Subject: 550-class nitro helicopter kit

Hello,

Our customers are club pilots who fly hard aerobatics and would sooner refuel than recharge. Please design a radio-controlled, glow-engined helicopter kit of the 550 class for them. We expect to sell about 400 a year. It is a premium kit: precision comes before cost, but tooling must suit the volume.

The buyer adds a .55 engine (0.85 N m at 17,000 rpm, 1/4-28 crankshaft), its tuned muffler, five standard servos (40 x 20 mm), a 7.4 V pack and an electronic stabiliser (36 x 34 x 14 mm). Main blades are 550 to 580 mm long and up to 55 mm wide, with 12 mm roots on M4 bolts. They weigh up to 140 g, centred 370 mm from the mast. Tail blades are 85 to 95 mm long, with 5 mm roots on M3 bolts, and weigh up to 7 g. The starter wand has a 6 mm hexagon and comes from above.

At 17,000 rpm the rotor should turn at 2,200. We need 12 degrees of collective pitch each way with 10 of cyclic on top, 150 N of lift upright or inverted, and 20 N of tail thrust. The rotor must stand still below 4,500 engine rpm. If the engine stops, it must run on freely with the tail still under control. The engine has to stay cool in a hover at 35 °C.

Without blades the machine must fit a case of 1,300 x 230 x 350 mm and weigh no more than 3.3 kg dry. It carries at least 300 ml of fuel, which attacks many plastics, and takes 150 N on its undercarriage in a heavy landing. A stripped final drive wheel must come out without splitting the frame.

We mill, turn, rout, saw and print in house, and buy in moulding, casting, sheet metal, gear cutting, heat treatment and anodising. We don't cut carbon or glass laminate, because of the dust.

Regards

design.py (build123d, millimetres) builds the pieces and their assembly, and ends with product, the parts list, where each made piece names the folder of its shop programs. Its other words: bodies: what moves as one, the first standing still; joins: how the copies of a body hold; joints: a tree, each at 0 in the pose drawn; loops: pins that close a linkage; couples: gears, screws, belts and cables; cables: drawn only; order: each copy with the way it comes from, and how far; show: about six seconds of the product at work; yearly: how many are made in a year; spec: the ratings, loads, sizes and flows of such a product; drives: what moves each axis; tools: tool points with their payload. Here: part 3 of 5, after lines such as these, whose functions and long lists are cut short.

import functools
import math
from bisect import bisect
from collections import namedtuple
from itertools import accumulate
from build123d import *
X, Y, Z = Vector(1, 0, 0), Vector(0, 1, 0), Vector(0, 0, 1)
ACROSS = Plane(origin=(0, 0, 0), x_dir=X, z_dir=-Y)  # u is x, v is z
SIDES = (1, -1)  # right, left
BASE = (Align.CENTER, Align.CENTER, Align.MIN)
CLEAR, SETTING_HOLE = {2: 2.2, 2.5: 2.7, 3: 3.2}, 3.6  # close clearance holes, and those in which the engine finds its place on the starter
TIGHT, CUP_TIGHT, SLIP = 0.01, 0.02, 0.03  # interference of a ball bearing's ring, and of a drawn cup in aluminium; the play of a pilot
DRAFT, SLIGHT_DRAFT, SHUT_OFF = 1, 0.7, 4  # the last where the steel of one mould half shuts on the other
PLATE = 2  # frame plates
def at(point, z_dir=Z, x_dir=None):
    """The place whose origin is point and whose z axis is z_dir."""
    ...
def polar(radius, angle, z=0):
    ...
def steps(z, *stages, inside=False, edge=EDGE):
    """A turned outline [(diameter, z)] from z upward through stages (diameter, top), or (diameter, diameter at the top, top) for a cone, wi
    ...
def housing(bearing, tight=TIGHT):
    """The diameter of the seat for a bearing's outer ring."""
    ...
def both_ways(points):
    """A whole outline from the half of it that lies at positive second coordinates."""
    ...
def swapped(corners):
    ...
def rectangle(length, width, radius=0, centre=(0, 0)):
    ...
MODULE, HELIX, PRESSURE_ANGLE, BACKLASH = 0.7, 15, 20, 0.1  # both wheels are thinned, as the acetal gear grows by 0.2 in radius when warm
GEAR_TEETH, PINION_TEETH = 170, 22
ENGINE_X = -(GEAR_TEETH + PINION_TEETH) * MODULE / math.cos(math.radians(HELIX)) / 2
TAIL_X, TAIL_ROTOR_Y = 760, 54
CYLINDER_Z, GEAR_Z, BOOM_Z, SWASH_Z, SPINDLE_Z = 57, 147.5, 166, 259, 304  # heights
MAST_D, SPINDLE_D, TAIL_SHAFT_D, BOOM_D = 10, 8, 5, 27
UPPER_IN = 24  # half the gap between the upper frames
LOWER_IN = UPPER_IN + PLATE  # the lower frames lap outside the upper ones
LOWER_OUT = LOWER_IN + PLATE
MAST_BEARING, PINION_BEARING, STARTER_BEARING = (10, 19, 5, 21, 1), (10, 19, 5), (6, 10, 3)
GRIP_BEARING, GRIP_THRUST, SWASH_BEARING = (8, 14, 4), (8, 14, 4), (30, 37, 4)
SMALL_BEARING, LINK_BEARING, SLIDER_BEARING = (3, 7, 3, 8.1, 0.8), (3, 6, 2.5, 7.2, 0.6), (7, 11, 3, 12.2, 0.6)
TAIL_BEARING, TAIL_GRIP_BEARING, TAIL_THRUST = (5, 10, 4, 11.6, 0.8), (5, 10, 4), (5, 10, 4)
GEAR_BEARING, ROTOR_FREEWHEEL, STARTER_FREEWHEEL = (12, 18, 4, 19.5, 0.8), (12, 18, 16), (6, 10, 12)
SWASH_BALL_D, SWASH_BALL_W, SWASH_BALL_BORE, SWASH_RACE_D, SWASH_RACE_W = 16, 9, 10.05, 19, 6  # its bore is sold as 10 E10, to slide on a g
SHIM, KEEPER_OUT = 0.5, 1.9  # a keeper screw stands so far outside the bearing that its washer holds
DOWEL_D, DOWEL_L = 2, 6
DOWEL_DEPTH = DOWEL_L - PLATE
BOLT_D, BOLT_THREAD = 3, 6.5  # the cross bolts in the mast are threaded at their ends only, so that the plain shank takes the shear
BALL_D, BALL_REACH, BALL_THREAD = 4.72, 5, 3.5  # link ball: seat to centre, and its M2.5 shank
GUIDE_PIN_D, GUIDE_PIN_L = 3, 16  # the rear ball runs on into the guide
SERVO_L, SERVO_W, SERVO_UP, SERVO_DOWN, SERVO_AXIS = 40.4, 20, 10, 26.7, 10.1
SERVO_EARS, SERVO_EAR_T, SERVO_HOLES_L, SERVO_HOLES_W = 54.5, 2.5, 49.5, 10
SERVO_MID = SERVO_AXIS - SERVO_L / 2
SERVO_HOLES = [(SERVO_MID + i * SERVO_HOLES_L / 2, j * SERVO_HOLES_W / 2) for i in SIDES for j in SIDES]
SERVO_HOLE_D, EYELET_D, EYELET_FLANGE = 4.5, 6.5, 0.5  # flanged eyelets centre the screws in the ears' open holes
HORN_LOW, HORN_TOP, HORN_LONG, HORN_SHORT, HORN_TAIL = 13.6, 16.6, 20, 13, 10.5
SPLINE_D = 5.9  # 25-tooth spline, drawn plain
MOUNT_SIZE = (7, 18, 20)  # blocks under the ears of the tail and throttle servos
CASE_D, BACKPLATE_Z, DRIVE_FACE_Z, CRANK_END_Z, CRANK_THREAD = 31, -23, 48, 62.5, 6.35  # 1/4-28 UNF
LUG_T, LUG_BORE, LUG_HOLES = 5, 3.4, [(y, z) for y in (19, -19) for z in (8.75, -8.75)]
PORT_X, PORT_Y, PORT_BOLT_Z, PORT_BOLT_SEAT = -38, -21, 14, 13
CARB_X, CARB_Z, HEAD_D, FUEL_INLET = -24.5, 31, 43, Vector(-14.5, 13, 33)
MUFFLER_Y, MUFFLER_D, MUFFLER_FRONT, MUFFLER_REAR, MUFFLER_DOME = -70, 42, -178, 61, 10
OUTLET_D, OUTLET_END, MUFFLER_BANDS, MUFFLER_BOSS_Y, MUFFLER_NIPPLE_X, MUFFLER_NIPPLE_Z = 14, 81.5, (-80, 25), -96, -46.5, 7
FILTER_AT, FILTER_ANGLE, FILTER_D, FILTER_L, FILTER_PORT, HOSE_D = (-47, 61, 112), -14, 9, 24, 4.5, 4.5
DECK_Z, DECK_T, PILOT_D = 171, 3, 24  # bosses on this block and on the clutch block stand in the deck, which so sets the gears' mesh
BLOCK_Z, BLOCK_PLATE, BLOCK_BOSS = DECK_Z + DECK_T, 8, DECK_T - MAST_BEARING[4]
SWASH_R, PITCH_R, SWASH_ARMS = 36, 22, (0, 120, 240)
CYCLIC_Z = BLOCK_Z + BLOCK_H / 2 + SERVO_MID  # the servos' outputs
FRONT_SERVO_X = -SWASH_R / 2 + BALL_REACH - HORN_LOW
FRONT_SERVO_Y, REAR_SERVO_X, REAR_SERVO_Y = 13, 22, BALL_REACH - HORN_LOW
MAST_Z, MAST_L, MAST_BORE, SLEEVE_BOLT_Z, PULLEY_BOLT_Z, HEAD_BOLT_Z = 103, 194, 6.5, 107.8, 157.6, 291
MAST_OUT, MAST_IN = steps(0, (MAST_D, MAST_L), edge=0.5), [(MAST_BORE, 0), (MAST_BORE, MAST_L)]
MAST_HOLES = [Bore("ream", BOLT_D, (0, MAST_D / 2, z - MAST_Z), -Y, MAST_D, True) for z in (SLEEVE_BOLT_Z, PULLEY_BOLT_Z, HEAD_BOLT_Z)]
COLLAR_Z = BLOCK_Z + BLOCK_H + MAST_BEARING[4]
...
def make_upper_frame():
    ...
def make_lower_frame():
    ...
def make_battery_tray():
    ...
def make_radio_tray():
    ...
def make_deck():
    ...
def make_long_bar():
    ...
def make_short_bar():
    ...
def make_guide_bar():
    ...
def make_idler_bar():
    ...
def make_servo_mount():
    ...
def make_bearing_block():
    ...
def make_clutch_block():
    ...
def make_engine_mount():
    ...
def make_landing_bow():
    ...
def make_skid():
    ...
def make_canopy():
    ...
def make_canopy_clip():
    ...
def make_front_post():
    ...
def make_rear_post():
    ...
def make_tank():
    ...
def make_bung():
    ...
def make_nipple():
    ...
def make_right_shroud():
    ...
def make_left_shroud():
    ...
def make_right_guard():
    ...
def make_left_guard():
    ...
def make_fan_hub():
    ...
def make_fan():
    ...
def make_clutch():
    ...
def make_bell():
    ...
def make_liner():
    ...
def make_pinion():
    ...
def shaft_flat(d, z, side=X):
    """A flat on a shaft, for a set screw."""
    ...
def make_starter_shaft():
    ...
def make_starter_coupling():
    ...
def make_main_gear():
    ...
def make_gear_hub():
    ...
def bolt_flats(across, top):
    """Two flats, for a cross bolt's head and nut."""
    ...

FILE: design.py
def make_sleeve():
    with BuildPart() as sleeve:
        turned(SLEEVE_OUT, SLEEVE_IN)
        bolt_flats(SLEEVE_FLATS, SLEEVE_SEAT)
        drill(SLEEVE_HOLES)
    return sleeve.part


def make_distance_ring():
    return lathe_piece(DISTANCE_OUT, DISTANCE_IN)


def make_front_pulley():
    with BuildPart() as pulley:
        turned(PULLEY_OUT, PULLEY_IN)
        belt_grooves(FRONT_TEETH, FRONT_PULLEY_R, PULLEY_SEAT)
        with PolarLocations(PULLEY_WINDOW_R, GEAR_SPOKES):
            Cylinder(PULLEY_WINDOW_D / 2, PULLEY_TOP, align=BASE, mode=Mode.SUBTRACT)
        bolt_flats(PULLEY_FLATS, PULLEY_UNDER)
        drill(PULLEY_HOLES)
    return pulley.part


def make_idler():
    return lathe_piece(IDLER_OUT, IDLER_IN)


def make_mast():
    return lathe_piece(MAST_OUT, MAST_IN, MAST_HOLES)


def make_mast_collar():
    return lathe_piece(COLLAR_OUT, COLLAR_IN, COLLAR_HOLES)


# ================================================================ swashplate and head
def make_inner_ring():
    with BuildPart() as ring:
        turned(INNER_OUT, INNER_IN)
        with BuildSketch(Plane.XY.offset(SWASH_DECK)) as lugs:
            Circle(INNER_BODY_D / 2)
            Rectangle(2 * INNER_LUG_R, LUG_W)
            Rectangle(LUG_W, 2 * INNER_LUG_R)
            fillet([v for v in lugs.vertices() if abs(math.hypot(v.X, v.Y) - INNER_BODY_D / 2) < 0.01], 3.2)
        with BuildSketch(Plane.XY.offset(SWASH_DECK)) as scrap:
            Circle(INNER_BODY_D)
            add(lugs.sketch_local, mode=Mode.SUBTRACT)
        extrude(scrap.sketch, amount=SWASH_TOP - SWASH_DECK, mode=Mode.SUBTRACT)
        drill(INNER_HOLES)
    return ring.part


def make_outer_ring():
    with BuildPart() as ring:
        with BuildSketch(Plane.XY.offset(SWASH_LOW)) as plan:
            Circle(OUTER_RING_D / 2)
            with PolarLocations(OUTER_LUG_R / 2, len(SWASH_ARMS)):
                Rectangle(OUTER_LUG_R, LUG_W)
            fillet([v for v in plan.vertices() if abs(math.hypot(v.X, v.Y) - OUTER_RING_D / 2) < 0.01], 6)
        extrude(amount=SWASH_DECK - SWASH_LOW)
        with Locations((0, 0, SWASH_DECK)):
            with PolarLocations(OUTER_LUG_R - OUTER_LUG_T / 2, len(SWASH_ARMS)):
                Box(OUTER_LUG_T, LUG_W, SWASH_TOP - SWASH_DECK, align=BASE)
        seat_bore(housing(SWASH_BEARING), Z * SWASH_LOW, Z, SWASH_BEARING[2])
        cylinder(OUTER_LIP_D, Z * SWASH_LOW, Z, SWASH_DECK - SWASH_LOW, Mode.SUBTRACT)
        drill(OUTER_HOLES)
    return ring.part


def make_guide_shoe():
    return lathe_piece(SHOE_OUT, SHOE_IN)


def make_rotor_hub():
    with BuildPart() as hub:
        prism(swapped(HUB_OUTLINE), ACROSS, -HUB_W / 2, HUB_W / 2)
        for side in SIDES:
            corner = lambda way: [(side * (HUB_W / 2 - HUB_BEVEL - 1), way * (HUB_H / 2 + 1)), (side * (HUB_W / 2 + 1), way * (HUB_H / 2 - HUB_BEVEL - 1)), (side * (HUB_W / 2 + 1), way * (HUB_H / 2 + 1))]
            prism(corner(1), Plane.YZ, -HUB_L / 2, HUB_L / 2, Mode.SUBTRACT)
            for end in SIDES:
                prism(corner(-1), Plane.YZ, *sorted((end * DAMPER_SEAT, end * HUB_L / 2)), Mode.SUBTRACT)
            seat_bore(DAMPER_D, X * side * HUB_L / 2, -side * X, HUB_L / 2 - DAMPER_SEAT)
        cylinder(HUB_BORE, (-HUB_L / 2, 0, 0), X, HUB_L, Mode.SUBTRACT)
        with BuildSketch():
            SlotOverall(*HUB_SLOT)
        extrude(amount=HUB_H / 2, mode=Mode.SUBTRACT)
        block(-HUB_L / 2, HUB_L / 2, -HUB_SLIT / 2, HUB_SLIT / 2, HUB_FOOT, HUB_FOOT + HUB_SLIT_L, Mode.SUBTRACT)
        drill(HUB_HOLES)
    return hub.part


def make_spindle():
    return lathe_piece(SPINDLE_OUT, holes=SPINDLE_HOLES)


def make_damper_spacer():
    return lathe_piece(SPACER_OUT, SPACER_IN)


def make_grip_washer():
    return lathe_piece(GRIP_WASHER_OUT, GRIP_WASHER_IN)


def make_main_grip():
    """Its z axis is the spindle's, and its x axis points up."""
    with BuildPart() as grip:
        turned(GRIP_OUT, GRIP_IN)
        prism(GRIP_PLAN, Plane.YZ, -GRIP_H / 2, GRIP_H / 2, Mode.INTERSECT)
        prism(rectangle(BLADE_ROOT, 80, 4.5, (0, GRIP_FORK + 40)), ACROSS, -GRIP_W, GRIP_W, Mode.SUBTRACT)
        with BuildSketch(Plane.YZ):
            with Locations((0, GRIP_SLOT_R)):
                SlotOverall(*GRIP_SLOT, rotation=90)
        extrude(amount=GRIP_H, both=True, mode=Mode.SUBTRACT)
        block(-ARM_GROOVE / 2, ARM_GROOVE / 2, ARM_SEAT, GRIP_PAD, GRIP_ROOT, GRIP_FORK, Mode.SUBTRACT)
        drill(GRIP_HOLES)
    return grip.part


def make_pitch_arm():
    with BuildPart() as arm:
        prism(ARM_OUTLINE, Plane.XY, -ARM_H / 2, ARM_H / 2)
        drill(ARM_HOLES)
    return arm.part


def make_driver_arm():
    with BuildPart() as arm:
        prism(DRIVER_OUTLINE, Plane.XY, -DRIVER_H / 2, DRIVER_H / 2)
        prism(rectangle(DRIVER_REACH + DRIVER_H, DRIVER_H, 4, (-DRIVER_REACH / 2, 0)), ACROSS, -20, 20, Mode.INTERSECT)
        drill(DRIVER_HOLES)
    return arm.part


def driver_link_blank():
    """Its pin lies along y at the origin, and its eye hangs below."""
    with BuildPart() as link:
        prism(swapped(both_ways([(-5.5, 0, 0), (-5.5, FORK_OUT, 0), (-8, FORK_OUT, 1), (-12, 1.6, 4), (3 - DRIVER_LINK_L, 1.6, 0), (3 - DRIVER_LINK_L, 0, 0)])), Plane.YZ, -EYE_T / 2, EYE_T / 2)
        for side in SIDES:
            prism([(-FORK_T / 2, FORK_T / 2, 2.7), (-FORK_T / 2, -2, 3), (-EYE_T / 2, -7, 0), (EYE_T / 2, -7, 0), (FORK_T / 2, -2, 3), (FORK_T / 2, FORK_T / 2, 2.7)], ACROSS, *sorted((side * FORK_IN, side * FORK_OUT)))
            turned([(FORK_BOSS_D, FORK_BOSS_IN), (FORK_BOSS_D + 2 * (FORK_IN - FORK_BOSS_IN), FORK_IN)], place=at((0, 0, 0), side * Y))
        link_eye(at((0, 0, -DRIVER_LINK_L), X))
    return link.part

def make_driver_link():
    with BuildPart() as link:
        add(driver_link_blank())
        drill(DRIVER_LINK_HOLES)
    return link.part


def link_rod(length):
    return lathe_piece(steps(0, (ROD_D, ROD_THREAD), (ROD_WIRE, length - ROD_THREAD), (ROD_D, length), edge=0))


def make_servo_rod():
    return link_rod(SERVO_ROD_L)


def make_pitch_rod():
    return link_rod(PITCH_ROD_L)


# ================================================================ tail
def make_boom():
    with BuildPart() as boom:
        with BuildSketch(Plane.YZ):
            Circle(BOOM_D / 2)
            Circle(BOOM_BORE / 2, mode=Mode.SUBTRACT)
        extrude(amount=BOOM_END - BOOM_FRONT)
        drill(BOOM_HOLES)
    return boom.part


def make_tail_case():
    with BuildPart() as case:
        prism(CASE_OUTLINE, Plane.XY, -CASE_H / 2, CASE_H / 2)
        for low in (-TAIL_RISE, TAIL_RISE - CRANK_LUG_T):
            prism(CASE_LUG, Plane.XY, low, low + CRANK_LUG_T)
        cylinder(BOOM_D, (CASE_FRONT, 0, 0), X, CASE_FLANGE)
        cylinder(SPIGOT_D, (CASE_FRONT, 0, 0), -X, SPIGOT_L)  # plugs the 27 boom
        prism(CASE_WINDOW, Plane.XY, -BOOM_D, BOOM_D, Mode.SUBTRACT)
        cylinder(CASE_BORE, (CASE_FRONT - SPIGOT_L, 0, 0), X, SPIGOT_L + CASE_BORE_L, Mode.SUBTRACT)
        drill(CASE_HOLES)
    return case.part


def make_tail_shaft():
    with BuildPart() as shaft:
        turned(TAIL_SHAFT_OUT)
        shaft_flat(TAIL_SHAFT_D, PULLEY_SCREW_Y, -Y)
        shaft_flat(TAIL_SHAFT_D, TAIL_ROTOR_Y)
    return shaft.part


def make_tail_pulley():
    with BuildPart() as pulley:
        turned(TAIL_PULLEY_OUT, TAIL_PULLEY_IN)
        belt_grooves(TAIL_TEETH, TAIL_PULLEY_R, -PULLEY_FACE / 2)
        drill(TAIL_PULLEY_HOLES)
    return pulley.part


def make_tail_flange():
    return lathe_piece(TAIL_FLANGE_OUT, TAIL_FLANGE_IN)


def make_tail_hub():
    with BuildPart() as hub:
        turned(TAIL_HUB_OUT)
        block(-TAIL_HUB_W / 2, TAIL_HUB_W / 2, -TAIL_HUB_D, TAIL_HUB_D, -30, 30, Mode.INTERSECT)
        drill([*TAIL_HUB_ENDS, *TAIL_HUB_HOLES])
    return hub.part


def make_tail_grip():
    with BuildPart() as grip:
        cylinder(TAIL_GRIP_D, (0, 0, BALL_REACH), Z, TAIL_GRIP_END - BALL_REACH)
        prism(TAIL_ARM_OUTLINE, Plane.XY, BALL_REACH, BALL_REACH + TAIL_ARM_T)
        seat_bore(housing(TAIL_GRIP_BEARING), Z * TAIL_GRIP_END, -Z, TAIL_GRIP_END - TAIL_GRIP_LIP)
        cylinder(TAIL_GRIP_BORE, (0, 0, 0), Z, TAIL_GRIP_LIP, Mode.SUBTRACT)
        block(-TAIL_GRIP_D, TAIL_GRIP_D, -TAIL_ROOT / 2, TAIL_ROOT / 2, TAIL_GRIP_FORK, TAIL_GRIP_END, Mode.SUBTRACT)
        drill(TAIL_GRIP_HOLES)
    return grip.part


def make_slider():
    return lathe_piece(SLIDER_OUT, SLIDER_IN)


def make_slider_ring():
    with BuildPart() as ring:
        Cylinder(RING_D / 2, RING_BODY)
        for lug in (RING_LUG, RING_KEEL):
            prism(lug, Plane.XY, -RING_BODY / 2, RING_BODY / 2)
        block(-RING_D, RING_SLOT_FLOOR, -RING_D, RING_D, -RING_SLOT / 2, RING_SLOT / 2, Mode.SUBTRACT)
        for side in SIDES:
            seat_bore(housing(SLIDER_BEARING), Z * side * RING_BODY / 2, -side * Z, RING_BODY / 2)
        drill(RING_HOLES)
    return ring.part


def make_yoke():
    with BuildPart() as yoke:
        prism(swapped(YOKE_OUTLINE), Plane.XY, -YOKE_H / 2, YOKE_H / 2)
        for side in SIDES:
            for way in SIDES:
                block(side * YOKE_BOSS, side * 20, -1, 20, way * YOKE_TIP_H / 2, way * YOKE_H, Mode.SUBTRACT)
            block(side * 5, side * 20, YOKE_L + 0.3, 20, -YOKE_SLOT / 2, YOKE_SLOT / 2, Mode.SUBTRACT)
        drill(YOKE_HOLES)
    return yoke.part


def tail_link_blank():
    """Its eye lies about z above the origin, and its other end on the x axis."""
    with BuildPart() as link:
        with BuildSketch():
            with Locations((TAIL_LINK_L / 2, 0)):
                SlotCenterToCenter(TAIL_LINK_L, 4.6)
        extrude(amount=EYE_T)
        link_eye(Pos(0, 0, EYE_T / 2))
    return link.part


def make_tail_link():
    with BuildPart() as link:
        add(tail_link_blank())
        drill(TAIL_LINK_HOLES)
    return link.part


def make_bellcrank():
    with BuildPart() as crank:
        prism(CRANK_OUTLINE, Plane.XY, CRANK_IN, CRANK_OUT)
        prism(CRANK_LOWER, Plane.XY, -CRANK_OUT, CRANK_IN)
        with Locations(Rot(0, 0, -CRANK_SWING)):
            block(-CRANK_BACK, 2 * CRANK_ARM, -CRANK_ARM, CRANK_ARM, -CRANK_IN, CRANK_IN, Mode.SUBTRACT)
        drill(CRANK_HOLES)
    return crank.part


def make_rod_end():
    """A slit socket that is pinched on the pushrod, without glue."""
    with BuildPart() as end:
        prism(ROD_END_OUTLINE, Plane.XY, 0, ROD_END_L)
        with BuildSketch(ACROSS):
            with Locations((0, ROD_END_L)):
                SlotCenterToCenter(2 * (ROD_END_L - ROD_END_SLIT_Z), ROD_END_SLIT, rotation=90)
        extrude(amount=-ROD_END_TOP, mode=Mode.SUBTRACT)
        drill(ROD_END_HOLES)
    return end.part


def lean_lug_ends():
    """Cuts the rod guide's lugs, and the gap between them, to their leaning end."""
    run = ROD_GUIDE_W / 2 * math.tan(math.radians(SHUT_OFF))
    prism([(ROD_GUIDE_END - run, 0), (ROD_GUIDE_END + run, ROD_GUIDE_W), (-BOOM_D, ROD_GUIDE_W), (-BOOM_D, 0)], Plane.YZ, -BOOM_D / 2, BOOM_D / 2, Mode.SUBTRACT)


def rod_guide_core():
    """The room inside the rod guide's ring and eye, and its gap."""
    half, lean = ROD_GUIDE_GAP / 2, ROD_GUIDE_LEAN / 2
    with BuildPart() as core:
        for d, centre in ((BOOM_D, (0, 0, 0)), (ROD_GUIDE_EYE, ROD_GUIDE_CENTRE)):
            turned([(d + ROD_GUIDE_LEAN, 0), (d, ROD_GUIDE_W)], place=Pos(centre))
        prism([(-half - lean, 0), (half + lean, 0), (half, ROD_GUIDE_W), (-half, ROD_GUIDE_W)], ACROSS, 0, BOOM_D)
        lean_lug_ends()
    return core.part


def rod_guide_blank():
    """A slit band with an eye for the pushrod; its z axis is the boom's."""
    eye, core, wall = ROD_GUIDE_CENTRE, rod_guide_core(), ROD_GUIDE_WALL + ROD_GUIDE_LEAN / 2
    with BuildPart() as guide:
        with BuildSketch() as plan:
            Circle(BOOM_D / 2 + wall)
            with Locations(eye):
                Circle(ROD_GUIDE_EYE / 2 + wall)
            with Locations(eye * 0.7):
                Rectangle(eye.length * 0.5, 2.4, rotation=math.degrees(math.atan2(eye.Y, eye.X)))
            Rectangle(2 * ROD_GUIDE_LUG + ROD_GUIDE_LEAN / 2, BOOM_D, align=(Align.CENTER, Align.MAX))
            fillet(plan.vertices().filter_by(lambda v: abs(v.Y) > 1 and abs(v.Y - eye.Y) > 0.01), 0.7)
        extrude(amount=ROD_GUIDE_W, taper=SLIGHT_DRAFT)
        lean_lug_ends()
        end = guide.faces().sort_by(Axis.Y)[0].edges().sort_by(Axis.X)
        fillet([end[0], end[-1]], 0.7)
        add(core, mode=Mode.SUBTRACT)
    return guide.part


def make_rod_guide():
    with BuildPart() as guide:
        add(rod_guide_blank())
        drill(ROD_GUIDE_HOLES)
    return guide.part

# ================================================================ bought parts
def hex_socket(across, z, depth):
    extrude(Plane.XY.offset(z) * outline([tuple(polar(across / math.sqrt(3), a))[:2] for a in range(0, 360, 60)]), amount=depth, dir=-Z, mode=Mode.SUBTRACT)


def shank(d, length):
    return [(0.76 * d, -length), (d, 0.12 * d - length), (d, 0)]


@functools.cache
def make_cap_screw(d, length):  # ISO 4762
    head, key = {2: (3.8, 1.5), 2.5: (4.5, 2), 3: (5.5, 2.5)}[d]
    with BuildPart() as screw:
        turned([*shank(d, length), (head, 0), (head, 0.9 * d), (head - 0.18 * d, d)])
        hex_socket(key, d, 0.55 * d)
    return screw.part


def make_cross_bolt(length):
    """A cap screw whose shank is plain nearly to its end."""
    plain, start = BOLT_D - SLIP, BOLT_THREAD - length
    with BuildPart() as bolt:
        add(make_cap_screw(BOLT_D, length))
        turned([(BOLT_D + 1, start), (BOLT_D + 1, 0)], [(plain, start), (plain, 0)], mode=Mode.SUBTRACT)
    return bolt.part


@functools.cache
def make_button_screw(d, length):  # ISO 7380
    head, high, key = {2.5: (4.7, 1.4, 1.5), 3: (5.7, 1.65, 2), 5: (9.5, 2.75, 3)}[d]
    with BuildPart() as screw:
        turned([*shank(d, length), (head, 0), (head, 0.15 * high), (0.9 * head, 0.4 * high), (0.5 * head, high)])
        hex_socket(key, high, 0.6 * high)
    return screw.part


@functools.cache
def make_sunk_screw(d, length):  # ISO 10642
    with BuildPart() as screw:
        turned([*shank(d, length)[:2], (d, -0.62 * d), (2.24 * d, 0)])
        hex_socket(0.65 * d, 0, 0.4 * d)
    return screw.part


def make_set_screw(d, length):  # ISO 4026
    with BuildPart() as screw:
        turned(shank(d, length))
        hex_socket(d / 2, 0, 0.39 * length)
    return screw.part


def make_tapping_screw(d=2.9, length=9.5):
    with BuildPart() as screw:
        turned([(0.2 * d, -length), (d, 0.8 * d - length), (d, 0), (1.9 * d, 0), (1.9 * d, 0.48 * d), (1.27 * d, 0.83 * d)])
        with Locations((0, 0, 0.83 * d)):
            Box(d, 0.6, 2, mode=Mode.SUBTRACT)
            Box(0.6, d, 2, mode=Mode.SUBTRACT)
    return screw.part


def make_nut(d, across, high, collar=0):
    with BuildPart() as nut:
        with BuildSketch():
            RegularPolygon(across / 2, 6, major_radius=False)
        extrude(amount=high)
        if collar:
            turned([(0.95 * across, high), (0.8 * across, high + collar)])
        Cylinder(d / 2, high + collar, align=BASE, mode=Mode.SUBTRACT)
    return nut.part


def make_washer(bore, d, thickness):
    return lathe_piece([(d, 0), (d, thickness)], [(bore, 0), (bore, thickness)])


def make_pin(d, length):  # ISO 2338
    return lathe_piece(steps(0, (d, length), edge=d / 10))


def make_insert(thread, d, length):
    """Heat-set; its knurl is left off."""
    return lathe_piece([(d, -length), (d, 0)], [(thread, -length), (thread, 0)])


def make_stud(d, length):
    return lathe_piece(steps(-length, (d, 0), edge=d / 10))


def make_o_ring(bore, cord):
    with BuildPart() as ring:
        Torus((bore + cord) / 2, cord / 2)
    return ring.part


def raceway(size, play):
    """The line between a bearing's rings; the balls are drawn as a bead on the inner ring."""
    d, width = size[0] + 0.3 * (size[1] - size[0]) + 2 * play, size[2]
    bead = d + 0.25 * (size[1] - size[0])
    return [(d, 0), (d, 0.3 * width - play), (bead, 0.3 * width - play), (bead, 0.7 * width + play), (d, 0.7 * width + play), (d, width)]


@functools.cache
def make_inner_race(size):
    return lathe_piece(raceway(size, 0), steps(0, (size[0], size[2]), inside=True, edge=0.15))


@functools.cache
def make_outer_race(size):
    width, land, shield = size[2], size[1] - 0.25 * (size[1] - size[0]), raceway(size, 0.03)
    outside = steps(0, *([(size[3], size[4])] if len(size) > 3 else []), (size[1], width), edge=0.15)
    return lathe_piece(outside, [(land, 0), (land, 0.2), (shield[0][0], 0.2), *shield[1:-1], (shield[-1][0], width - 0.2), (land, width - 0.2), (land, width)])


def make_thrust_race(size):
    """The race with the larger bore, which faces the hub."""
    return make_washer(size[0] + 0.3, size[1] - 0.05, 0.3 * size[2])


def make_thrust_cage(size):
    """The caged balls with the race that fits the shaft."""
    return lathe_piece(steps(0.3 * size[2], (size[1] - 1, 0.7 * size[2]), (size[1] - 0.3, size[2]), edge=0), [(size[0] + 0.6, 0.3 * size[2]), (size[0] + 0.6, 0.7 * size[2]), (size[0], 0.7 * size[2]), (size[0], size[2])])


def make_freewheel_cup(size):
    return lathe_piece(steps(0, (size[1], size[2])), steps(0, (size[0] + 1, 0.7), (size[1] - 1, size[2] - 0.7), (size[0] + 1, size[2]), edge=0))


def make_freewheel_rollers(size):
    return lathe_piece([(size[1] - 1.06, 0.75), (size[1] - 1.06, size[2] - 0.75)], [(size[0], 0.75), (size[0], size[2] - 0.75)])


def make_swash_ball():
    with BuildPart() as ball:
        Sphere(SWASH_BALL_D / 2)
        Box(SWASH_RACE_D, SWASH_RACE_D, SWASH_BALL_W, mode=Mode.INTERSECT)
        Cylinder(SWASH_BALL_BORE / 2, SWASH_BALL_W, mode=Mode.SUBTRACT)
    return ball.part


def make_swash_race():
    with BuildPart() as race:
        turned(steps(-SWASH_RACE_W / 2, (SWASH_RACE_D, SWASH_RACE_W / 2)))
        Sphere(SWASH_BALL_D / 2 + 0.03, mode=Mode.SUBTRACT)
    return race.part


def make_link_ball(pin=0):
    with BuildPart() as ball:
        turned([*shank(2.5, BALL_THREAD), (4.4, 0), (4.4, 0.8), (2.4, 1.8), (2.4, BALL_REACH)])
        with Locations((0, 0, BALL_REACH)):
            Sphere(BALL_D / 2)
        if pin:
            turned(steps(BALL_REACH, (2.4, BALL_REACH + 4), (GUIDE_PIN_D, BALL_REACH + pin)))
        hex_socket(1.5, BALL_REACH + (pin or BALL_D / 2), 2)
    return ball.part


def make_ball_link():
    """Its eye lies about z at the origin, and its shank points along x."""
    with BuildPart() as link:
        turned([(2, 3), (3.6, 4.6), (LINK_D, 7.5), (LINK_D, LINK_L)], place=at((0, 0, 0), X))
        link_eye(Location())
        drill(LINK_HOLES)
    return link.part


def make_pushrod():
    return make_washer(PUSHROD_BORE, PUSHROD_D, PUSHROD_L)


def make_eyelet():
    low = 0.2 - SERVO_EAR_T
    return lathe_piece(steps(low, (SERVO_HOLE_D - 0.05, 0), (EYELET_D, EYELET_FLANGE), edge=0.1), [(2.55, low), (2.55, EYELET_FLANGE)])


def make_grommet(size):
    hole, bore, panel, d, flange = size
    return lathe_piece(steps(-panel - flange, (d, -panel), (hole, 0), (d, flange), edge=0.4), [(bore, -panel - flange), (bore, flange)])


def make_skid_plug():
    return lathe_piece(steps(-6, (SKID_D - 2 * SKID_WALL - 0.1, 0), (SKID_D, 1.2)))


def make_servo_case():
    with BuildPart() as case:
        prism(rectangle(SERVO_L, SERVO_W, 1.5, (SERVO_MID, 0)), Plane.XY, -SERVO_DOWN, SERVO_UP)
        for z in (5, 7 - SERVO_DOWN):  # seams between lid, middle and floor
            with BuildSketch(Plane.XY.offset(z)):
                with Locations((SERVO_MID, 0)):
                    Rectangle(SERVO_L + 1, SERVO_W + 1)
                    RectangleRounded(SERVO_L - 0.6, SERVO_W - 0.6, 1.2, mode=Mode.SUBTRACT)
            extrude(amount=0.4, mode=Mode.SUBTRACT)
        prism(rectangle(SERVO_EARS, SERVO_W - 1, 1.5, (SERVO_MID, 0)), Plane.XY, 0, SERVO_EAR_T)
        with Locations(*SERVO_HOLES):
            Cylinder(SERVO_HOLE_D / 2, SERVO_EAR_T, align=BASE, mode=Mode.SUBTRACT)
        with Locations(*[(u + math.copysign(SERVO_HOLE_D / 2, u), v) for u, v in SERVO_HOLES]):
            Box(SERVO_HOLE_D, 2.5, SERVO_EAR_T, align=BASE, mode=Mode.SUBTRACT)
        cylinder(13, (0, 0, SERVO_UP), Z, 1.6)
        cylinder(10, (-8, 0, SERVO_UP), Z, 1.6)
        turned(steps(SERVO_UP - 4, (9.06, SERVO_UP - 1.9), (SPLINE_D + 0.06, SERVO_UP + 1.6), edge=0), mode=Mode.SUBTRACT)
    return case.part


def make_servo_output():
    return lathe_piece(steps(SERVO_UP - 3.95, (9, SERVO_UP - 1.95), (SPLINE_D, HORN_TOP - 1.2), edge=0))


def make_servo_horn(reach):
    """It points along x, and is drawn with its screw."""
    with BuildPart() as horn:
        cylinder(9, (0, 0, SERVO_UP + 2.1), Z, HORN_TOP - SERVO_UP - 2.1)
        prism([(0, -2.6), (reach + 2.8, -2.6, 2.5), (reach + 2.8, 2.6, 2.5), (0, 2.6)], Plane.XY, HORN_LOW, HORN_TOP)
        turned([(5.7, HORN_TOP), (5.1, HORN_TOP + 0.7), (3, HORN_TOP + 1.6)])
        hex_socket(2, HORN_TOP + 1.6, 1)
        cylinder(SPLINE_D, (0, 0, SERVO_UP), Z, HORN_TOP - 1.2 - SERVO_UP, Mode.SUBTRACT)
        cylinder(2.5, (reach, 0, HORN_LOW), Z, HORN_TOP - HORN_LOW, Mode.SUBTRACT)
    return horn.part


LEVER_Y = THROTTLE_Y + HORN_TOP  # the outer face of the throttle lever


def make_engine():
    forward = at((0, 0, 0), -X)
    with BuildPart() as engine:
        turned(steps(BACKPLATE_Z + 3, (CASE_D, 14), (CASE_D, 22, 19), (22, 36), (24, DRIVE_FACE_Z - 4.1), edge=0))
        prism(rectangle(28, 28, 5), Plane.XY, BACKPLATE_Z, BACKPLATE_Z + 3)
        prism(rectangle(47, 26, 2), Plane.YZ, -LUG_T, 0)
        fins = [stage for k in range(7) for stage in ((28, 32 + 3 * k), (39, 33.2 + 3 * k))]
        turned(steps(0, (29, 30), *fins, (28, 53), (HEAD_D, 73), edge=0), place=forward)
        for k in range(-3, 4):  # the head's fins lie along the cooling air
            block(-73, -59, 5.4 * k - 1.5, 5.4 * k + 1.5, -HEAD_D, HEAD_D, Mode.SUBTRACT)
        cylinder(14, (-73, 0, 0), X, 12, Mode.SUBTRACT)
        turned(steps(58, (8, 66), (2, 71), edge=0), place=forward)  # glow plug, 1/4-32
        prism(rectangle(14, 2 * PORT_BOLT_Z + 8, 3.5, (PORT_X, 0)), ACROSS, -PORT_BOLT_SEAT, -PORT_Y)
        prism(rectangle(8, 18, 3, (PORT_X, 0)), ACROSS, 8, -PORT_Y, Mode.SUBTRACT)
        for side in SIDES:
            cylinder(CLEAR[3], (PORT_X, PORT_Y, side * PORT_BOLT_Z), Y, PORT_BOLT_SEAT - PORT_Y, Mode.SUBTRACT)
            cylinder(6, (PORT_X, PORT_BOLT_SEAT, side * PORT_BOLT_Z), Y, 10, Mode.SUBTRACT)
        turned(steps(8, (13, 33), (13, 16, 40), edge=0), [(0, 8), (0, 32), (8, 32), (12, 40)], at((0, 0, CARB_Z), -X))
        turned(steps(2.5 - LEVER_Y, (14, 9), (6, 18), (8, 24), edge=0), place=at((CARB_X, 0, CARB_Z), -Y))  # barrel housing and needle
        cylinder(NIPPLE_D, FUEL_INLET, -Y, FUEL_INLET.Y)
        turned(steps(-6, (10.06, 4.05), (6.06, LEVER_Y), edge=0), place=at((CARB_X, 0, CARB_Z), Y), mode=Mode.SUBTRACT)
        turned(steps(9.95, (20.1, 14.05), (15.06, DRIVE_FACE_Z), edge=0), mode=Mode.SUBTRACT)
        for y, z in LUG_HOLES:
            cylinder(LUG_BORE, (-LUG_T, y, z), X, LUG_T, Mode.SUBTRACT)
    return engine.part


def make_crankshaft():
    return lathe_piece(steps(10, (20, 14), (15, DRIVE_FACE_Z - 4), (20, DRIVE_FACE_Z), (CRANK_THREAD, CRANK_END_Z)))


def make_throttle_barrel():
    """Its z axis is the barrel's, and its lever points along x."""
    with BuildPart() as barrel:
        turned(steps(-5.95, (10, 4), (6, LEVER_Y), edge=0))
        prism([(-4, -4.2, 3.8), (HORN_SHORT + 2.8, -2.6, 2.5), (HORN_SHORT + 2.8, 2.6, 2.5), (-4, 4.2, 3.8)], Plane.XY, LEVER_Y - 2.4, LEVER_Y)
        cylinder(2.5, (HORN_SHORT, 0, 0), Z, LEVER_Y, Mode.SUBTRACT)
    return barrel.part


def make_muffler():
    """Its origin lies on the can's axis, abreast of the mast."""
    port, face = ENGINE_X + PORT_X, PORT_Y - MUFFLER_Y
    along = at((0, 0, 0), X)

    def can(wall):
        with BuildSketch(Plane.XY) as half:
            with BuildLine():
                r, front, rear, pipe = MUFFLER_D / 2 - wall, MUFFLER_FRONT + wall, MUFFLER_REAR - wall, OUTLET_D / 2 - 0.6 - wall
                ThreePointArc((front, 0), (front + 2.2, 0.55 * r), (MUFFLER_FRONT + MUFFLER_DOME, r))
                Line((MUFFLER_FRONT + MUFFLER_DOME, r), (MUFFLER_REAR - MUFFLER_DOME, r))
                ThreePointArc((MUFFLER_REAR - MUFFLER_DOME, r), (rear - 3.2, 0.7 * r), (rear, pipe))
                Polyline((rear, pipe), (OUTLET_END, pipe), (OUTLET_END, 0), (front, 0))
            make_face()
        return half.sketch

    with BuildPart() as muffler:
        revolve(can(0), Axis.X)
        for x, width, d in [(port, 14, MUFFLER_D + 2.5), *[(x, 6, MUFFLER_D + 1.5) for x in MUFFLER_BANDS], *[(OUTLET_END - back, 2.5, OUTLET_D) for back in (1.25, 7, 13)]]:
            turned(steps(x - width / 2, (d, x + width / 2), edge=0.5), place=along)
        prism(rectangle(13, 20, 3, (port, 0)), ACROSS, -face, MUFFLER_Y - MUFFLER_BOSS_Y)
        prism(rectangle(14, 2 * PORT_BOLT_Z + 8, 3.5, (port, 0)), ACROSS, -face, 7 - face)
        cylinder(NIPPLE_D, (MUFFLER_NIPPLE_X, 0, MUFFLER_NIPPLE_Z), Y, MUFFLER_D / 2 + NIPPLE_L)
        revolve(can(1), Axis.X, mode=Mode.SUBTRACT)
        prism(rectangle(8, 16, 3, (port, 0)), ACROSS, -face, 0, Mode.SUBTRACT)
        cylinder(2, (MUFFLER_NIPPLE_X, 0, MUFFLER_NIPPLE_Z), Y, MUFFLER_D / 2 + NIPPLE_L, Mode.SUBTRACT)
        for side in SIDES:
            cylinder(3, (port, face, side * PORT_BOLT_Z), -Y, 7, Mode.SUBTRACT)
    return muffler.part


def make_fuel_filter():
    """The fuel comes in along its z axis, and leaves by a port toward x."""
    with BuildPart() as body:
        turned(steps(0, (FILTER_D, FILTER_L / 2 - 0.3), (FILTER_D - 0.8, FILTER_L / 2 + 0.3), (FILTER_D, FILTER_L), edge=1))
        cylinder(HOSE_D + 0.1, (0, 0, FILTER_L), -Z, FILTER_L - 1.5, Mode.SUBTRACT)
        cylinder(HOSE_D, (0, 0, FILTER_PORT), X, FILTER_D, Mode.SUBTRACT)
    return body.part


def make_pickup():
    return lathe_piece(steps(0, (9, 14), edge=1.5), [(5, 0), (5, 14)])


def rounded_box(size, radius):
    with BuildPart() as box:
        Box(*size, align=BASE)
        fillet(box.edges(), radius)
    return box.part


def make_battery():
    return rounded_box(BATTERY, 2.5)


def make_battery_strap():
    with BuildPart() as strap:
        high, middle = BATTERY[2] + TAPE + TRAY_T, (0, (BATTERY[2] - TAPE - TRAY_T) / 2)
        prism(rectangle(BATTERY[1] + 2, high + 2, 1.5, middle), Plane.YZ, -STRAP_W / 2, STRAP_W / 2)
        prism(rectangle(BATTERY[1], high, 0, middle), Plane.YZ, -STRAP_W / 2, STRAP_W / 2, Mode.SUBTRACT)
    return strap.part


PLUG_YS = [(k - (PLUGS - 1) / 2) * PLUG_PITCH for k in range(PLUGS)]


def plug_section(size, centre=(0, 0), tight=0):
    """A plug's outline, with the corner that keys it."""
    x, y = (size[0] - tight) / 2, (size[1] - tight) / 2
    return [(centre[0] + u, centre[1] + v) for u, v in ((-x, -y), (x, -y), (x, y - 0.8), (x - 0.8, y), (-x, y))]


def make_controller():
    with BuildPart() as controller:
        add(rounded_box(CONTROLLER, 1.5))
        for y in PLUG_YS:
            prism(plug_section(PLUG, (PLUG_X, y), 4 * TIGHT), Plane.XY, CONTROLLER[2] - PLUG_DEPTH, CONTROLLER[2], Mode.SUBTRACT)
    return controller.part


def make_plug(size):
    return flat_piece(plug_section(size), size[2])


def make_cable_clip():
    """The leads run along x, and are pressed in through the slit."""
    with BuildPart() as clip:
        prism(rectangle(CLIP, CLIP, 1.5), Plane.XY, 0, 1.5)
        high = CLIP_RISE + CLIP_EYE[1] / 2 + 1
        prism(rectangle(CLIP_EYE[0] + 2, high - 0.5, 1, (0, (high + 0.5) / 2)), Plane.YZ, -2, 2)
        prism(rectangle(*CLIP_EYE, 1, (0, CLIP_RISE)), Plane.YZ, -2, 2, Mode.SUBTRACT)
        block(-2, 2, -0.4, 0.4, CLIP_RISE, high, Mode.SUBTRACT)
    return clip.part


def make_tape(size):
    return flat_piece(rectangle(size[0] - 4, size[1] - 4), TAPE)


def make_receiver():
    return rounded_box(RECEIVER, 1.2)


SOCKET = Plane((PLUG_DEPTH - SWITCH[0] / 2, 0, SWITCH[2] / 2), x_dir=Y, z_dir=-X)  # the floor of the switch's socket for the battery


def make_switch():
    with BuildPart() as switch:
        add(rounded_box(SWITCH, 1.2))
        prism(plug_section(BATTERY_PLUG, tight=4 * TIGHT), SOCKET, 0, PLUG_DEPTH, Mode.SUBTRACT)
        block(0, 5, -2.5, 2.5, SWITCH[2], SWITCH[2] + 3)
    return switch.part


def make_speed_sensor():
    return flat_piece(rectangle(16, 8, 2), 3)


def make_tail_belt():
    """Round the front pulley, in over the idlers' backs, and a quarter turn down the boom; its teeth are left off."""
    centre = Vector(IDLER_X, IDLER_Y)
    wrap = math.degrees(math.atan2(IDLER_Y, IDLER_X) + math.acos((FRONT_PULLEY_R + BELT_T + IDLER_D / 2) / centre.length))
    run = IDLER_Y - IDLER_D / 2 - BELT_T
    with BuildPart() as belt:
        with BuildSketch(Plane.XY.offset(-BELT_W / 2)):
            with BuildLine():
                for pulley, idler in ((FRONT_PULLEY_R, IDLER_D / 2 + BELT_T), (FRONT_PULLEY_R + BELT_T, IDLER_D / 2)):
                    points = [polar(pulley, wrap), centre - polar(idler, wrap), centre - polar(idler, (wrap + 90) / 2), centre - Y * idler]
                    ThreePointArc(points[0], (-pulley, 0), (points[0].X, -points[0].Y))
                    for side in SIDES:
                        a, b, c, d = ((p.X, side * p.Y) for p in points)
                        Line(a, b)
                        ThreePointArc(b, c, d)
                for side in SIDES:
                    Line((IDLER_X, side * run), (IDLER_X, side * (run + BELT_T)))
            make_face()
        extrude(amount=BELT_W)
        for side in SIDES:
            sections = []
            for k in range(9):
                turn, r = math.pi / 2 * k / 8, run + (TAIL_PULLEY_R - run) * k / 8
                out, wide, x = Vector(0, math.cos(turn), math.sin(turn)) * side, Vector(0, -math.sin(turn), math.cos(turn)) * BELT_W / 2, X * (IDLER_X + (TAIL_X - IDLER_X) * k / 8)
                sections.append(Wire.make_polygon([x + out * r - wide, x + out * r + wide, x + out * (r + BELT_T) + wide, x + out * (r + BELT_T) - wide]))
            add(Solid.make_loft(sections))
        revolve(outline(rectangle(BELT_T, BELT_W, 0, (TAIL_X + TAIL_PULLEY_R + BELT_T / 2, 0))).rotate(Axis((TAIL_X, 0, 0), Y), -90), Axis((TAIL_X, 0, 0), Y), 180)
    return belt.part


# ================================================================ places
Servo = namedtuple("Servo", "origin axis end horn reach outer")  # end: where the case's short end points; outer: the ball stands on the horn's outer face
SERVOS = [Servo(Vector(REAR_SERVO_X, REAR_SERVO_Y, CYCLIC_Z), Y, -Z, X, HORN_LONG, False),
          *[Servo(Vector(FRONT_SERVO_X, side * FRONT_SERVO_Y, CYCLIC_Z), X, -Z, side * Y, HORN_LONG, False) for side in SIDES],
          Servo(Vector(TAIL_SERVO_X, TAIL_SERVO_Y, TAIL_SERVO_Z), Y, X, -Z, HORN_TAIL, True),
          Servo(Vector(THROTTLE_X, THROTTLE_Y, THROTTLE_Z), Y, -Z, -Z, HORN_SHORT, True)]
SERVO_NAMES = ["rear servo", "right servo", "left servo", "tail servo", "throttle servo"]

SWASH, HEAD, TAIL, ENGINE = Z * SWASH_Z, Z * SPINDLE_Z, Vector(TAIL_X, 0, BOOM_Z), Vector(ENGINE_X, 0, CYLINDER_Z)
CRANK_LINE, TAIL_ROTOR, BELLCRANK, CARB = X * ENGINE_X, TAIL + Y * TAIL_ROTOR_Y, TAIL + Vector(CRANK_X, CRANK_Y, 0), ENGINE + Vector(CARB_X, 0, CARB_Z)
HALVES = (Location(), Rot(0, 0, 180))
GRIPS = [half * at(HEAD, -X, Z) for half in HALVES]  # front, rear
TAIL_GRIPS = [at(TAIL_ROTOR, side * Z, side * X) for side in SIDES]  # upper, lower
DRIVERS = [HEAD + Vector(side * DRIVER_X, 0, DRIVER_Z) for side in SIDES]
IDLERS = [Vector(IDLER_X, side * IDLER_Y, BOOM_Z - IDLER_H / 2) for side in SIDES]
SKIDS = [Pos(SKID_REAR, side * SKID_Y, SKID_Z) * Rot(side * SKID_ROLL, 0, 0) for side in SIDES]
BUNG = at(Vector(TANK_AT) + Vector(BUNG_L - NECK_L - TANK[0] / 2, 0, NECK_Z), -X, Z)
CONTROLLER_AT = Vector(RADIO_TRAY[0], 0, RADIO_TRAY_Z + TRAY_T + TAPE)
BATTERY_AT = Vector(BATTERY_TRAY[0], 0, BATTERY_TRAY_Z + TRAY_T + TAPE)
MAST_SEATS = [at(Z * COLLAR_Z, -Z), at(Z * DECK_Z)]
PINION_SEATS = [Pos(CRANK_LINE + Z * (CLUTCH_BLOCK_Z + k * PINION_SPAN)) for k in range(2)]
STARTER_SEATS = [Pos(CRANK_LINE + Z * z) for z in (CLUTCH_BLOCK_Z + STARTER_SEAT, PINION_Z + PINION_THREAD_Z, CLUTCH_Z + CLUTCH_H - STARTER_BEARING[2])]
STARTER_CLUTCH = Pos(CRANK_LINE + Z * (CLUTCH_Z + CLUTCH_FLOOR))
GEAR_SEATS, FREEWHEEL_SEATS = [at(Z * GEAR_STACK[0]), at(Z * GEAR_STACK[-1], -Z)], [Pos(0, 0, z) for z in GEAR_STACK[1:3]]
CROSS_BOLTS = [(PULLEY_FLATS / 2, PULLEY_BOLT_Z), (HUB_W / 2, HEAD_BOLT_Z), (SLEEVE_FLATS / 2, SLEEVE_BOLT_Z)]
KEEPER_SEATS = [*[SWASH + place for place in KEEPERS], *[CRANK_LINE + Z * CLUTCH_BLOCK_Z + place for place in PINION_KEEPERS]]
CRANK_SEATS = [at(BELLCRANK + side * Z * (TAIL_RISE + SHIM), side * Z) for side in SIDES]
GRIP_SEATS = [grip * Pos(0, 0, GRIP_STACK[k]) for grip in GRIPS for k in (0, 2)]
SMALL_PAIRS = [*[(idler, Z, IDLER_H) for idler in IDLERS], *[(pivot + side * Y * DRIVER_IN, side * Y, DRIVER_OUT - DRIVER_IN) for pivot, side in zip(DRIVERS, SIDES)]]
SMALL_SEATS = [*[seat for start, way, length in SMALL_PAIRS for seat in (at(start, way), at(start + way * length, -way))], *CRANK_SEATS]  # the pairs have their flanges outward
DRIVER_PINS = [pivot - side * X * DRIVER_REACH for pivot, side in zip(DRIVERS, SIDES)]
LINK_SEATS = [at(pin + way * Y * LINK_BEARING[2], -way * Y) for pin in DRIVER_PINS for way in SIDES]
TAIL_SEATS = [at(TAIL + side * Y * TAIL_GAP, side * Y) for side in SIDES]
TAIL_GRIP_SEATS = [grip * Pos(0, 0, z) for grip in TAIL_GRIPS for z in TAIL_STACK[:2]]
SLIDER_SEATS = [at(TAIL + Y * (CRANK_Y - way * RING_W / 2), way * Y) for way in SIDES]
ROD_GUIDE = at((ROD_GUIDE_X - ROD_GUIDE_W / 2, 0, BOOM_Z), X, Y)
SWITCH_SEAT = at(Vector(SWITCH_AT) + Y * TAPE, Y, X)
YOKE_PINS = [TAIL + Vector(-side * YOKE_R, YOKE_Y + YOKE_PIN_Y, 0) for side in SIDES]
PINION_PHASE = 180 / PINION_TEETH - math.degrees((GEAR_Z - GEAR_W / 2 - PINION_Z) * math.tan(math.radians(HELIX)) / (PINION_TIP_D / 2 - MODULE))

# Each link ball: its centre, and the way it points from its seat
BALLS = {**{name: (s.origin + s.horn * s.reach + s.axis * (HORN_TOP + BALL_REACH if s.outer else HORN_LOW - BALL_REACH), s.axis if s.outer else -s.axis) for name, s in zip(SERVO_NAMES, SERVOS)},
         "right input": (polar(SWASH_R, SWASH_ARMS[1], SWASH_Z), polar(1, SWASH_ARMS[1])), "left input": (polar(SWASH_R, SWASH_ARMS[2], SWASH_Z), polar(1, SWASH_ARMS[2])),
         "front output": (SWASH + Y * PITCH_R, Y), "rear output": (SWASH - Y * PITCH_R, -Y), "front driver": (SWASH - X * PITCH_R, -X), "rear driver": (SWASH + X * PITCH_R, X),
         "front arm": (HEAD + Y * PITCH_R, X), "rear arm": (HEAD - Y * PITCH_R, -X), "throttle": (CARB - Z * HORN_SHORT + Y * (LEVER_Y + BALL_REACH), Y),
         "bellcrank": (PUSHROD_ENDS[1], Z), "ring": (TAIL + Y * CRANK_Y + Z * (RING_SEAT + BALL_REACH), Z),
         "upper grip": (TAIL_ROTOR - X * TAIL_ARM_R, -Z), "lower grip": (TAIL_ROTOR + X * TAIL_ARM_R, Z), "rear input": (SWASH + X * SWASH_R, X)}
RODS = {"rear rod": ("rear servo", "rear input"), "right rod": ("right servo", "right input"), "left rod": ("left servo", "left input"), "throttle rod": ("throttle servo", "throttle"),
        "front pitch rod": ("front arm", "front output"), "rear pitch rod": ("rear arm", "rear output"), "pushrod": ("tail servo", "bellcrank")}


def way_of(rod):
    return (BALLS[RODS[rod][1]][0] - BALLS[RODS[rod][0]][0]).normalized()


def middle_of(rod, length):
    """The place of a rod of this length, midway between its balls."""
    return at((BALLS[RODS[rod][0]][0] + BALLS[RODS[rod][1]][0] - way_of(rod) * length) / 2, way_of(rod))


def on_ball(name, toward):
    """The place of a link on a ball, with its shank pointing toward."""
    centre, axis = BALLS[name]
    toward = toward.normalized()
    return at(centre, axis - toward * axis.dot(toward), toward)


def both_sides(places, y):
    """Screw seats at (x, z) on the right and then on the left."""
    return [at((x, side * y, z), side * Y) for side in SIDES for x, z in places]


def case_of(servo):
    return at(servo.origin, servo.axis, servo.end)


def horn_of(servo):
    return at(servo.origin, servo.axis, servo.horn)


EAR_SEATS = [case_of(servo) * (at((u, v, SERVO_EAR_T)) if servo.outer else at((u, v, 0), -Z)) for servo in SERVOS for u, v in SERVO_HOLES]
ROD_ENDS = [at(end + way * ROD_END_GAP, way, Z.cross(way)) for end, way in zip(PUSHROD_ENDS, (way_of("pushrod"), -way_of("pushrod")))]

if __name__ == "__main__":
    made = functools.cache(lambda make, *sizes: make(*sizes))  # each piece is built once
    cap, button, sunk = make_cap_screw, make_button_screw, make_sunk_screw
    inner, outer = make_inner_race, make_outer_race
    assembly = Compound(children=[
        *[at(Y * y, -Y, X) * made(make_upper_frame) for y in (LOWER_IN, -UPPER_IN)],  # Upper frame
        *[at(Y * y, -Y, X) * made(make_lower_frame) for y in (LOWER_OUT, -LOWER_IN)],  # Lower frame
        *[Pos(x, 0, z) * made(make_long_bar) for x, z in [*BOW_BARS, *BATTERY_BARS]],  # Long bar
        *[Pos(x, 0, z) * made(make_short_bar) for x, z in [*RADIO_BARS, REAR_BAR]],  # Short bar
        at((REAR_POST[0], 0, GUIDE_BAR_Z), -X, Z) * make_guide_bar(),  # Guide bar-1
        Pos(0, 0, DECK_Z) * make_deck(),  # Deck-1
        *[Pos(0, 0, DECK_Z) * at(hole.at, -hole.along) * sunk(3, 8) for hole in DECK_SCREWS],  # Deck screw
        *[place * made(make_pin, DOWEL_D, DOWEL_L) for place in both_sides(DOWELS, UPPER_IN - DOWEL_DEPTH)],  # Dowel
        *[place * cap(3, 8) for place in both_sides(UPPER_SCREWS, LOWER_IN)],  # Upper frame screw
        *[place * cap(3, 8) for place in both_sides(LOWER_SCREWS, LOWER_OUT)],  # Lower frame screw
        *[place * cap(3, 10) for place in both_sides(LAP_SCREWS, LOWER_OUT)],  # Lap screw
        Pos(BATTERY_TRAY[0], 0, BATTERY_TRAY_Z) * make_battery_tray(),  # Battery tray-1
        *[Pos(BATTERY_TRAY[0], 0, BATTERY_TRAY_Z) * Pos(hole.at) * sunk(3, 8) for hole in BATTERY_TRAY_HOLES],  # Battery tray screw
        Pos(RADIO_TRAY[0], 0, RADIO_TRAY_Z) * make_radio_tray(),  # Radio tray-1
        *[Pos(RADIO_TRAY[0], 0, RADIO_TRAY_Z) * Pos(hole.at) * sunk(2.5, 8) for hole in RADIO_TRAY_HOLES],  # Radio tray screw
        *[Pos(x, 0, 0) * made(make_landing_bow) for x in BOW_X],  # Landing bow
        *[at((x, side * BOW_SCREW_Y, BOW_TOP - BOW_T), -Z) * cap(3, 10) for x in BOW_X for side in SIDES],  # Bow screw
        *[place * made(make_skid) for place in SKIDS],  # Skid
        *[skid * end * made(make_skid_plug) for skid in SKIDS for end in (at((0, 0, 0), X), at(SKID_TIP, SKID_TOE_WAY))],  # Skid plug
        *[Pos(x - BOW_SWEEP, side * SKID_Y, SKID_Z + SKID_D / 2 + 4) * made(make_set_screw, 3, 4) for side in SIDES for x in BOW_X],  # Skid screw
        *[Pos(x - BOW_SWEEP, side * SKID_Y, FOOT_RIB_TOP) * made(make_insert, 3, *INSERT) for side in SIDES for x in BOW_X],  # Skid insert
        Location() * make_canopy(),  # Canopy-1
        *[at((x, side * seat, z), side * Y) * made(make_grommet, CANOPY_GROMMET) for side in SIDES for x, z, seat in CANOPY_SEATS],  # Canopy grommet
        Pos(STUD_AT) * make_canopy_clip(),  # Canopy clip-1
        *[place * made(make_front_post) for place in both_sides([FRONT_POST], LOWER_OUT)],  # Front post
        *[place * made(make_rear_post) for place in both_sides([REAR_POST], LOWER_IN)],  # Rear post
        Pos(TANK_AT) * make_tank(),  # Tank-1
        *[place * made(make_grommet, TANK_GROMMET) for place in both_sides(TANK_PEGS, LOWER_OUT)],  # Tank grommet
        BUNG * make_bung(),  # Bung-1
        *[BUNG * Pos(0, side * NIPPLE_Y, 0) * made(make_nipple) for side in SIDES],  # Nipple
        at(PICKUP_AT, X) * make_pickup(),  # Pickup-1
        at(FILTER_AT, polar(1, FILTER_ANGLE), -Z) * make_fuel_filter(),  # Fuel filter-1

        Pos(ENGINE) * make_engine(),  # Engine-1
        Pos(ENGINE) * make_crankshaft(),  # Crankshaft-1
        at(CARB, Y, -Z) * make_throttle_barrel(),  # Throttle barrel-1
        Pos(ENGINE) * make_engine_mount(),  # Engine mount-1
        *[at(ENGINE + Vector(LUG_SCREW_SEAT, y, z), X) * cap(3, 25) for y, z in LUG_HOLES],  # Lug screw
        *[at(ENGINE + Vector(-LUG_T, y, z), -X, Z) * made(make_nut, 3, 5.5, 2.4, 1.6) for y, z in LUG_HOLES],  # Lug nut
        *[place * cap(3, 8) for place in both_sides(ENGINE_SCREWS, LOWER_OUT)],  # Engine mount screw
        Pos(0, MUFFLER_Y, CYLINDER_Z) * make_muffler(),  # Muffler-1
        *[at(ENGINE + Vector(PORT_X, PORT_BOLT_SEAT, side * PORT_BOLT_Z), Y) * cap(3, 40) for side in SIDES],  # Muffler screw
        Pos(CRANK_LINE + Z * FAN_HUB_Z) * make_fan_hub(),  # Fan hub-1
        Pos(CRANK_LINE + Z * (FAN_HUB_Z + NUT_SEAT)) * make_nut(CRANK_THREAD, 10, 5),  # Crank nut-1
        Pos(CRANK_LINE + Z * FAN_HUB_Z) * make_fan(),  # Fan-1
        *[at((ENGINE_X, side * FAN_SCREW_R, FAN_HUB_Z), -Z) * button(2.5, 6) for side in SIDES],  # Fan screw
        Location() * make_right_shroud(),  # Right shroud-1
        Location() * make_left_shroud(),  # Left shroud-1
        Location() * make_right_guard(),  # Right guard-1
        Location() * make_left_guard(),  # Left guard-1
        *[place * cap(3, 10) for place in both_sides(GUARD_SCREWS, LOWER_IN + GUARD_FOOT)],  # Guard screw
        *[place * made(make_tapping_screw) for place in both_sides(SHROUD_SCREWS, LOWER_OUT)],  # Shroud screw
        Pos(CRANK_LINE + Z * CLUTCH_Z) * make_clutch(),  # Clutch-1
        *[Pos(ENGINE_X + side * CLUTCH_SCREW_R, 0, CLUTCH_Z + CLUTCH_SCREW_SEAT) * cap(3, 8) for side in SIDES],  # Clutch screw
        STARTER_CLUTCH * make_freewheel_cup(STARTER_FREEWHEEL),  # Starter freewheel cup-1
        STARTER_CLUTCH * make_freewheel_rollers(STARTER_FREEWHEEL),  # Starter freewheel rollers-1
        Pos(CRANK_LINE + Z * BELL_Z) * make_bell(),  # Bell-1
        Pos(CRANK_LINE + Z * BELL_Z) * make_liner(),  # Liner-1
        Pos(CRANK_LINE + Z * PINION_Z) * Rot(0, 0, PINION_PHASE) * make_pinion(),  # Pinion-1
        Pos(CRANK_LINE + Z * CLUTCH_BLOCK_Z) * make_clutch_block(),  # Clutch block-1
        *[place * inner(PINION_BEARING) for place in PINION_SEATS],  # Pinion bearing inner
        *[place * outer(PINION_BEARING) for place in PINION_SEATS],  # Pinion bearing outer
        *[place * made(make_distance_ring) for place in (PINION_SEATS[0] * Pos(0, 0, PINION_BEARING[2]), Pos(0, 0, PULLEY_Z + PULLEY_FLOOR))],  # Distance ring
        *[place * inner(STARTER_BEARING) for place in STARTER_SEATS],  # Starter bearing inner
        *[place * outer(STARTER_BEARING) for place in STARTER_SEATS],  # Starter bearing outer
        Pos(CRANK_LINE + Z * STARTER_Z) * make_starter_shaft(),  # Starter shaft-1
        Pos(CRANK_LINE + Z * COUPLING_Z) * make_starter_coupling(),  # Starter coupling-1
        at((ENGINE_X + STARTER_D / 2 - FLAT_DEPTH + 3, 0, COUPLING_Z + COUPLING_SCREW_Z), X) * made(make_set_screw, 3, 3),  # Coupling screw-1

        Pos(0, 0, BLOCK_Z) * make_bearing_block(),  # Bearing block-1
        *[place * inner(MAST_BEARING) for place in MAST_SEATS],  # Mast bearing inner
        *[place * outer(MAST_BEARING) for place in MAST_SEATS],  # Mast bearing outer
        Pos(0, 0, MAST_Z) * make_mast(),  # Mast-1
        Pos(0, 0, COLLAR_Z) * make_mast_collar(),  # Mast collar-1
        *[at(way * (MAST_D / 2 + 4) + Z * (COLLAR_Z + COLLAR_SCREW_Z), way) * made(make_set_screw, 3, 4) for way in COLLAR_WAYS],  # Collar screw
        Pos(0, 0, SLEEVE_Z) * make_sleeve(),  # Sleeve-1
        Pos(0, 0, DECK_Z - SHIM) * make_washer(MAST_D + 0.05, 16, SHIM),  # Mast shim-1
        Pos(0, 0, GEAR_HUB_Z) * make_gear_hub(),  # Gear hub-1
        *[place * inner(GEAR_BEARING) for place in GEAR_SEATS],  # Gear bearing inner
        *[place * outer(GEAR_BEARING) for place in GEAR_SEATS],  # Gear bearing outer
        *[place * made(make_freewheel_cup, ROTOR_FREEWHEEL) for place in FREEWHEEL_SEATS],  # Rotor freewheel cup
        *[place * made(make_freewheel_rollers, ROTOR_FREEWHEEL) for place in FREEWHEEL_SEATS],  # Rotor freewheel rollers
        Pos(0, 0, GEAR_Z - GEAR_W / 2) * make_main_gear(),  # Main gear-1
        *[Pos(place + Z * (GEAR_Z + GEAR_WEB / 2)) * button(3, 10) for place in GEAR_BOLTS],  # Gear screw
        Pos(0, 0, PULLEY_Z) * make_front_pulley(),  # Front pulley-1
        *[at((0, y, z), Y) * made(make_cross_bolt, 25) for y, z in CROSS_BOLTS[:2]],  # Mast bolt
        at((0, *CROSS_BOLTS[2]), Y) * make_cross_bolt(20),  # Sleeve bolt-1
        *[at((0, -y, z), -Y, X) * made(make_nut, 3, 5.5, 2.4, 1.6) for y, z in CROSS_BOLTS],  # Mast nut
        *[at((IDLER_BAR_X, 0, z), -side * Z, X) * made(make_idler_bar) for z, side in zip(IDLER_BAR_Z, SIDES)],  # Idler bar
        *[Pos(place) * made(make_idler) for place in IDLERS],  # Idler
        *[Pos(place.X, place.Y, (sum(IDLER_BAR_Z) - IDLER_PIN_L) / 2) * made(make_pin, 3, IDLER_PIN_L) for place in IDLERS],  # Idler pin
        *[place * inner(SMALL_BEARING) for place in SMALL_SEATS],  # Small bearing inner
        *[place * outer(SMALL_BEARING) for place in SMALL_SEATS],  # Small bearing outer
        *[place * made(make_washer, 3.05, 5, SHIM) for place in [*[Pos(idler + Z * z) for z in (-SHIM, IDLER_H) for idler in IDLERS], *[seat * Pos(0, 0, -SHIM) for seat in [*SMALL_SEATS[4:8:2], *CRANK_SEATS]]]],  # Small shim
        Pos(0, 0, BOOM_Z) * make_tail_belt(),  # Tail belt-1

        *[case_of(servo) * made(make_servo_case) for servo in SERVOS[:3]],  # Cyclic servo case
        *[case_of(servo) * made(make_servo_output) for servo in SERVOS[:3]],  # Cyclic servo output
        *[horn_of(servo) * made(make_servo_horn, servo.reach) for servo in SERVOS[:3]],  # Cyclic servo horn
        case_of(SERVOS[3]) * made(make_servo_case),  # Tail servo case-1
        case_of(SERVOS[3]) * made(make_servo_output),  # Tail servo output-1
        horn_of(SERVOS[3]) * made(make_servo_horn, SERVOS[3].reach),  # Tail servo horn-1
        case_of(SERVOS[4]) * made(make_servo_case),  # Throttle servo case-1
        case_of(SERVOS[4]) * made(make_servo_output),  # Throttle servo output-1
        horn_of(SERVOS[4]) * made(make_servo_horn, SERVOS[4].reach),  # Throttle servo horn-1
        *[place * made(make_eyelet) for place in EAR_SEATS],  # Servo eyelet
        *[place * Pos(0, 0, EYELET_FLANGE) * cap(2.5, 8) for place in EAR_SEATS],  # Servo screw
        *[case_of(servo) * Pos(u, 0, -MOUNT_SIZE[2]) * made(make_servo_mount) for servo in SERVOS[3:] for u, v in SERVO_HOLES[::2]],  # Servo mount
        *[case_of(servo) * at((u, v, -MOUNT_SIZE[2] - PLATE), -Z) * cap(2.5, 8) for servo in SERVOS[3:] for u, v in SERVO_HOLES],  # Servo mount screw
        *[at(centre - way * BALL_REACH, way) * made(make_link_ball) for centre, way in list(BALLS.values())[:-1]],  # Link ball
        at(SWASH + X * OUTER_LUG_R, X) * make_link_ball(GUIDE_PIN_L),  # Guide ball-1
        *[on_ball(name, way_of(rod) * way) * made(make_ball_link) for rod, ends in RODS.items() for name, way in zip(ends, SIDES)],  # Ball link
        *[middle_of(rod, SERVO_ROD_L) * made(make_servo_rod) for rod in list(RODS)[:4]],  # Servo rod
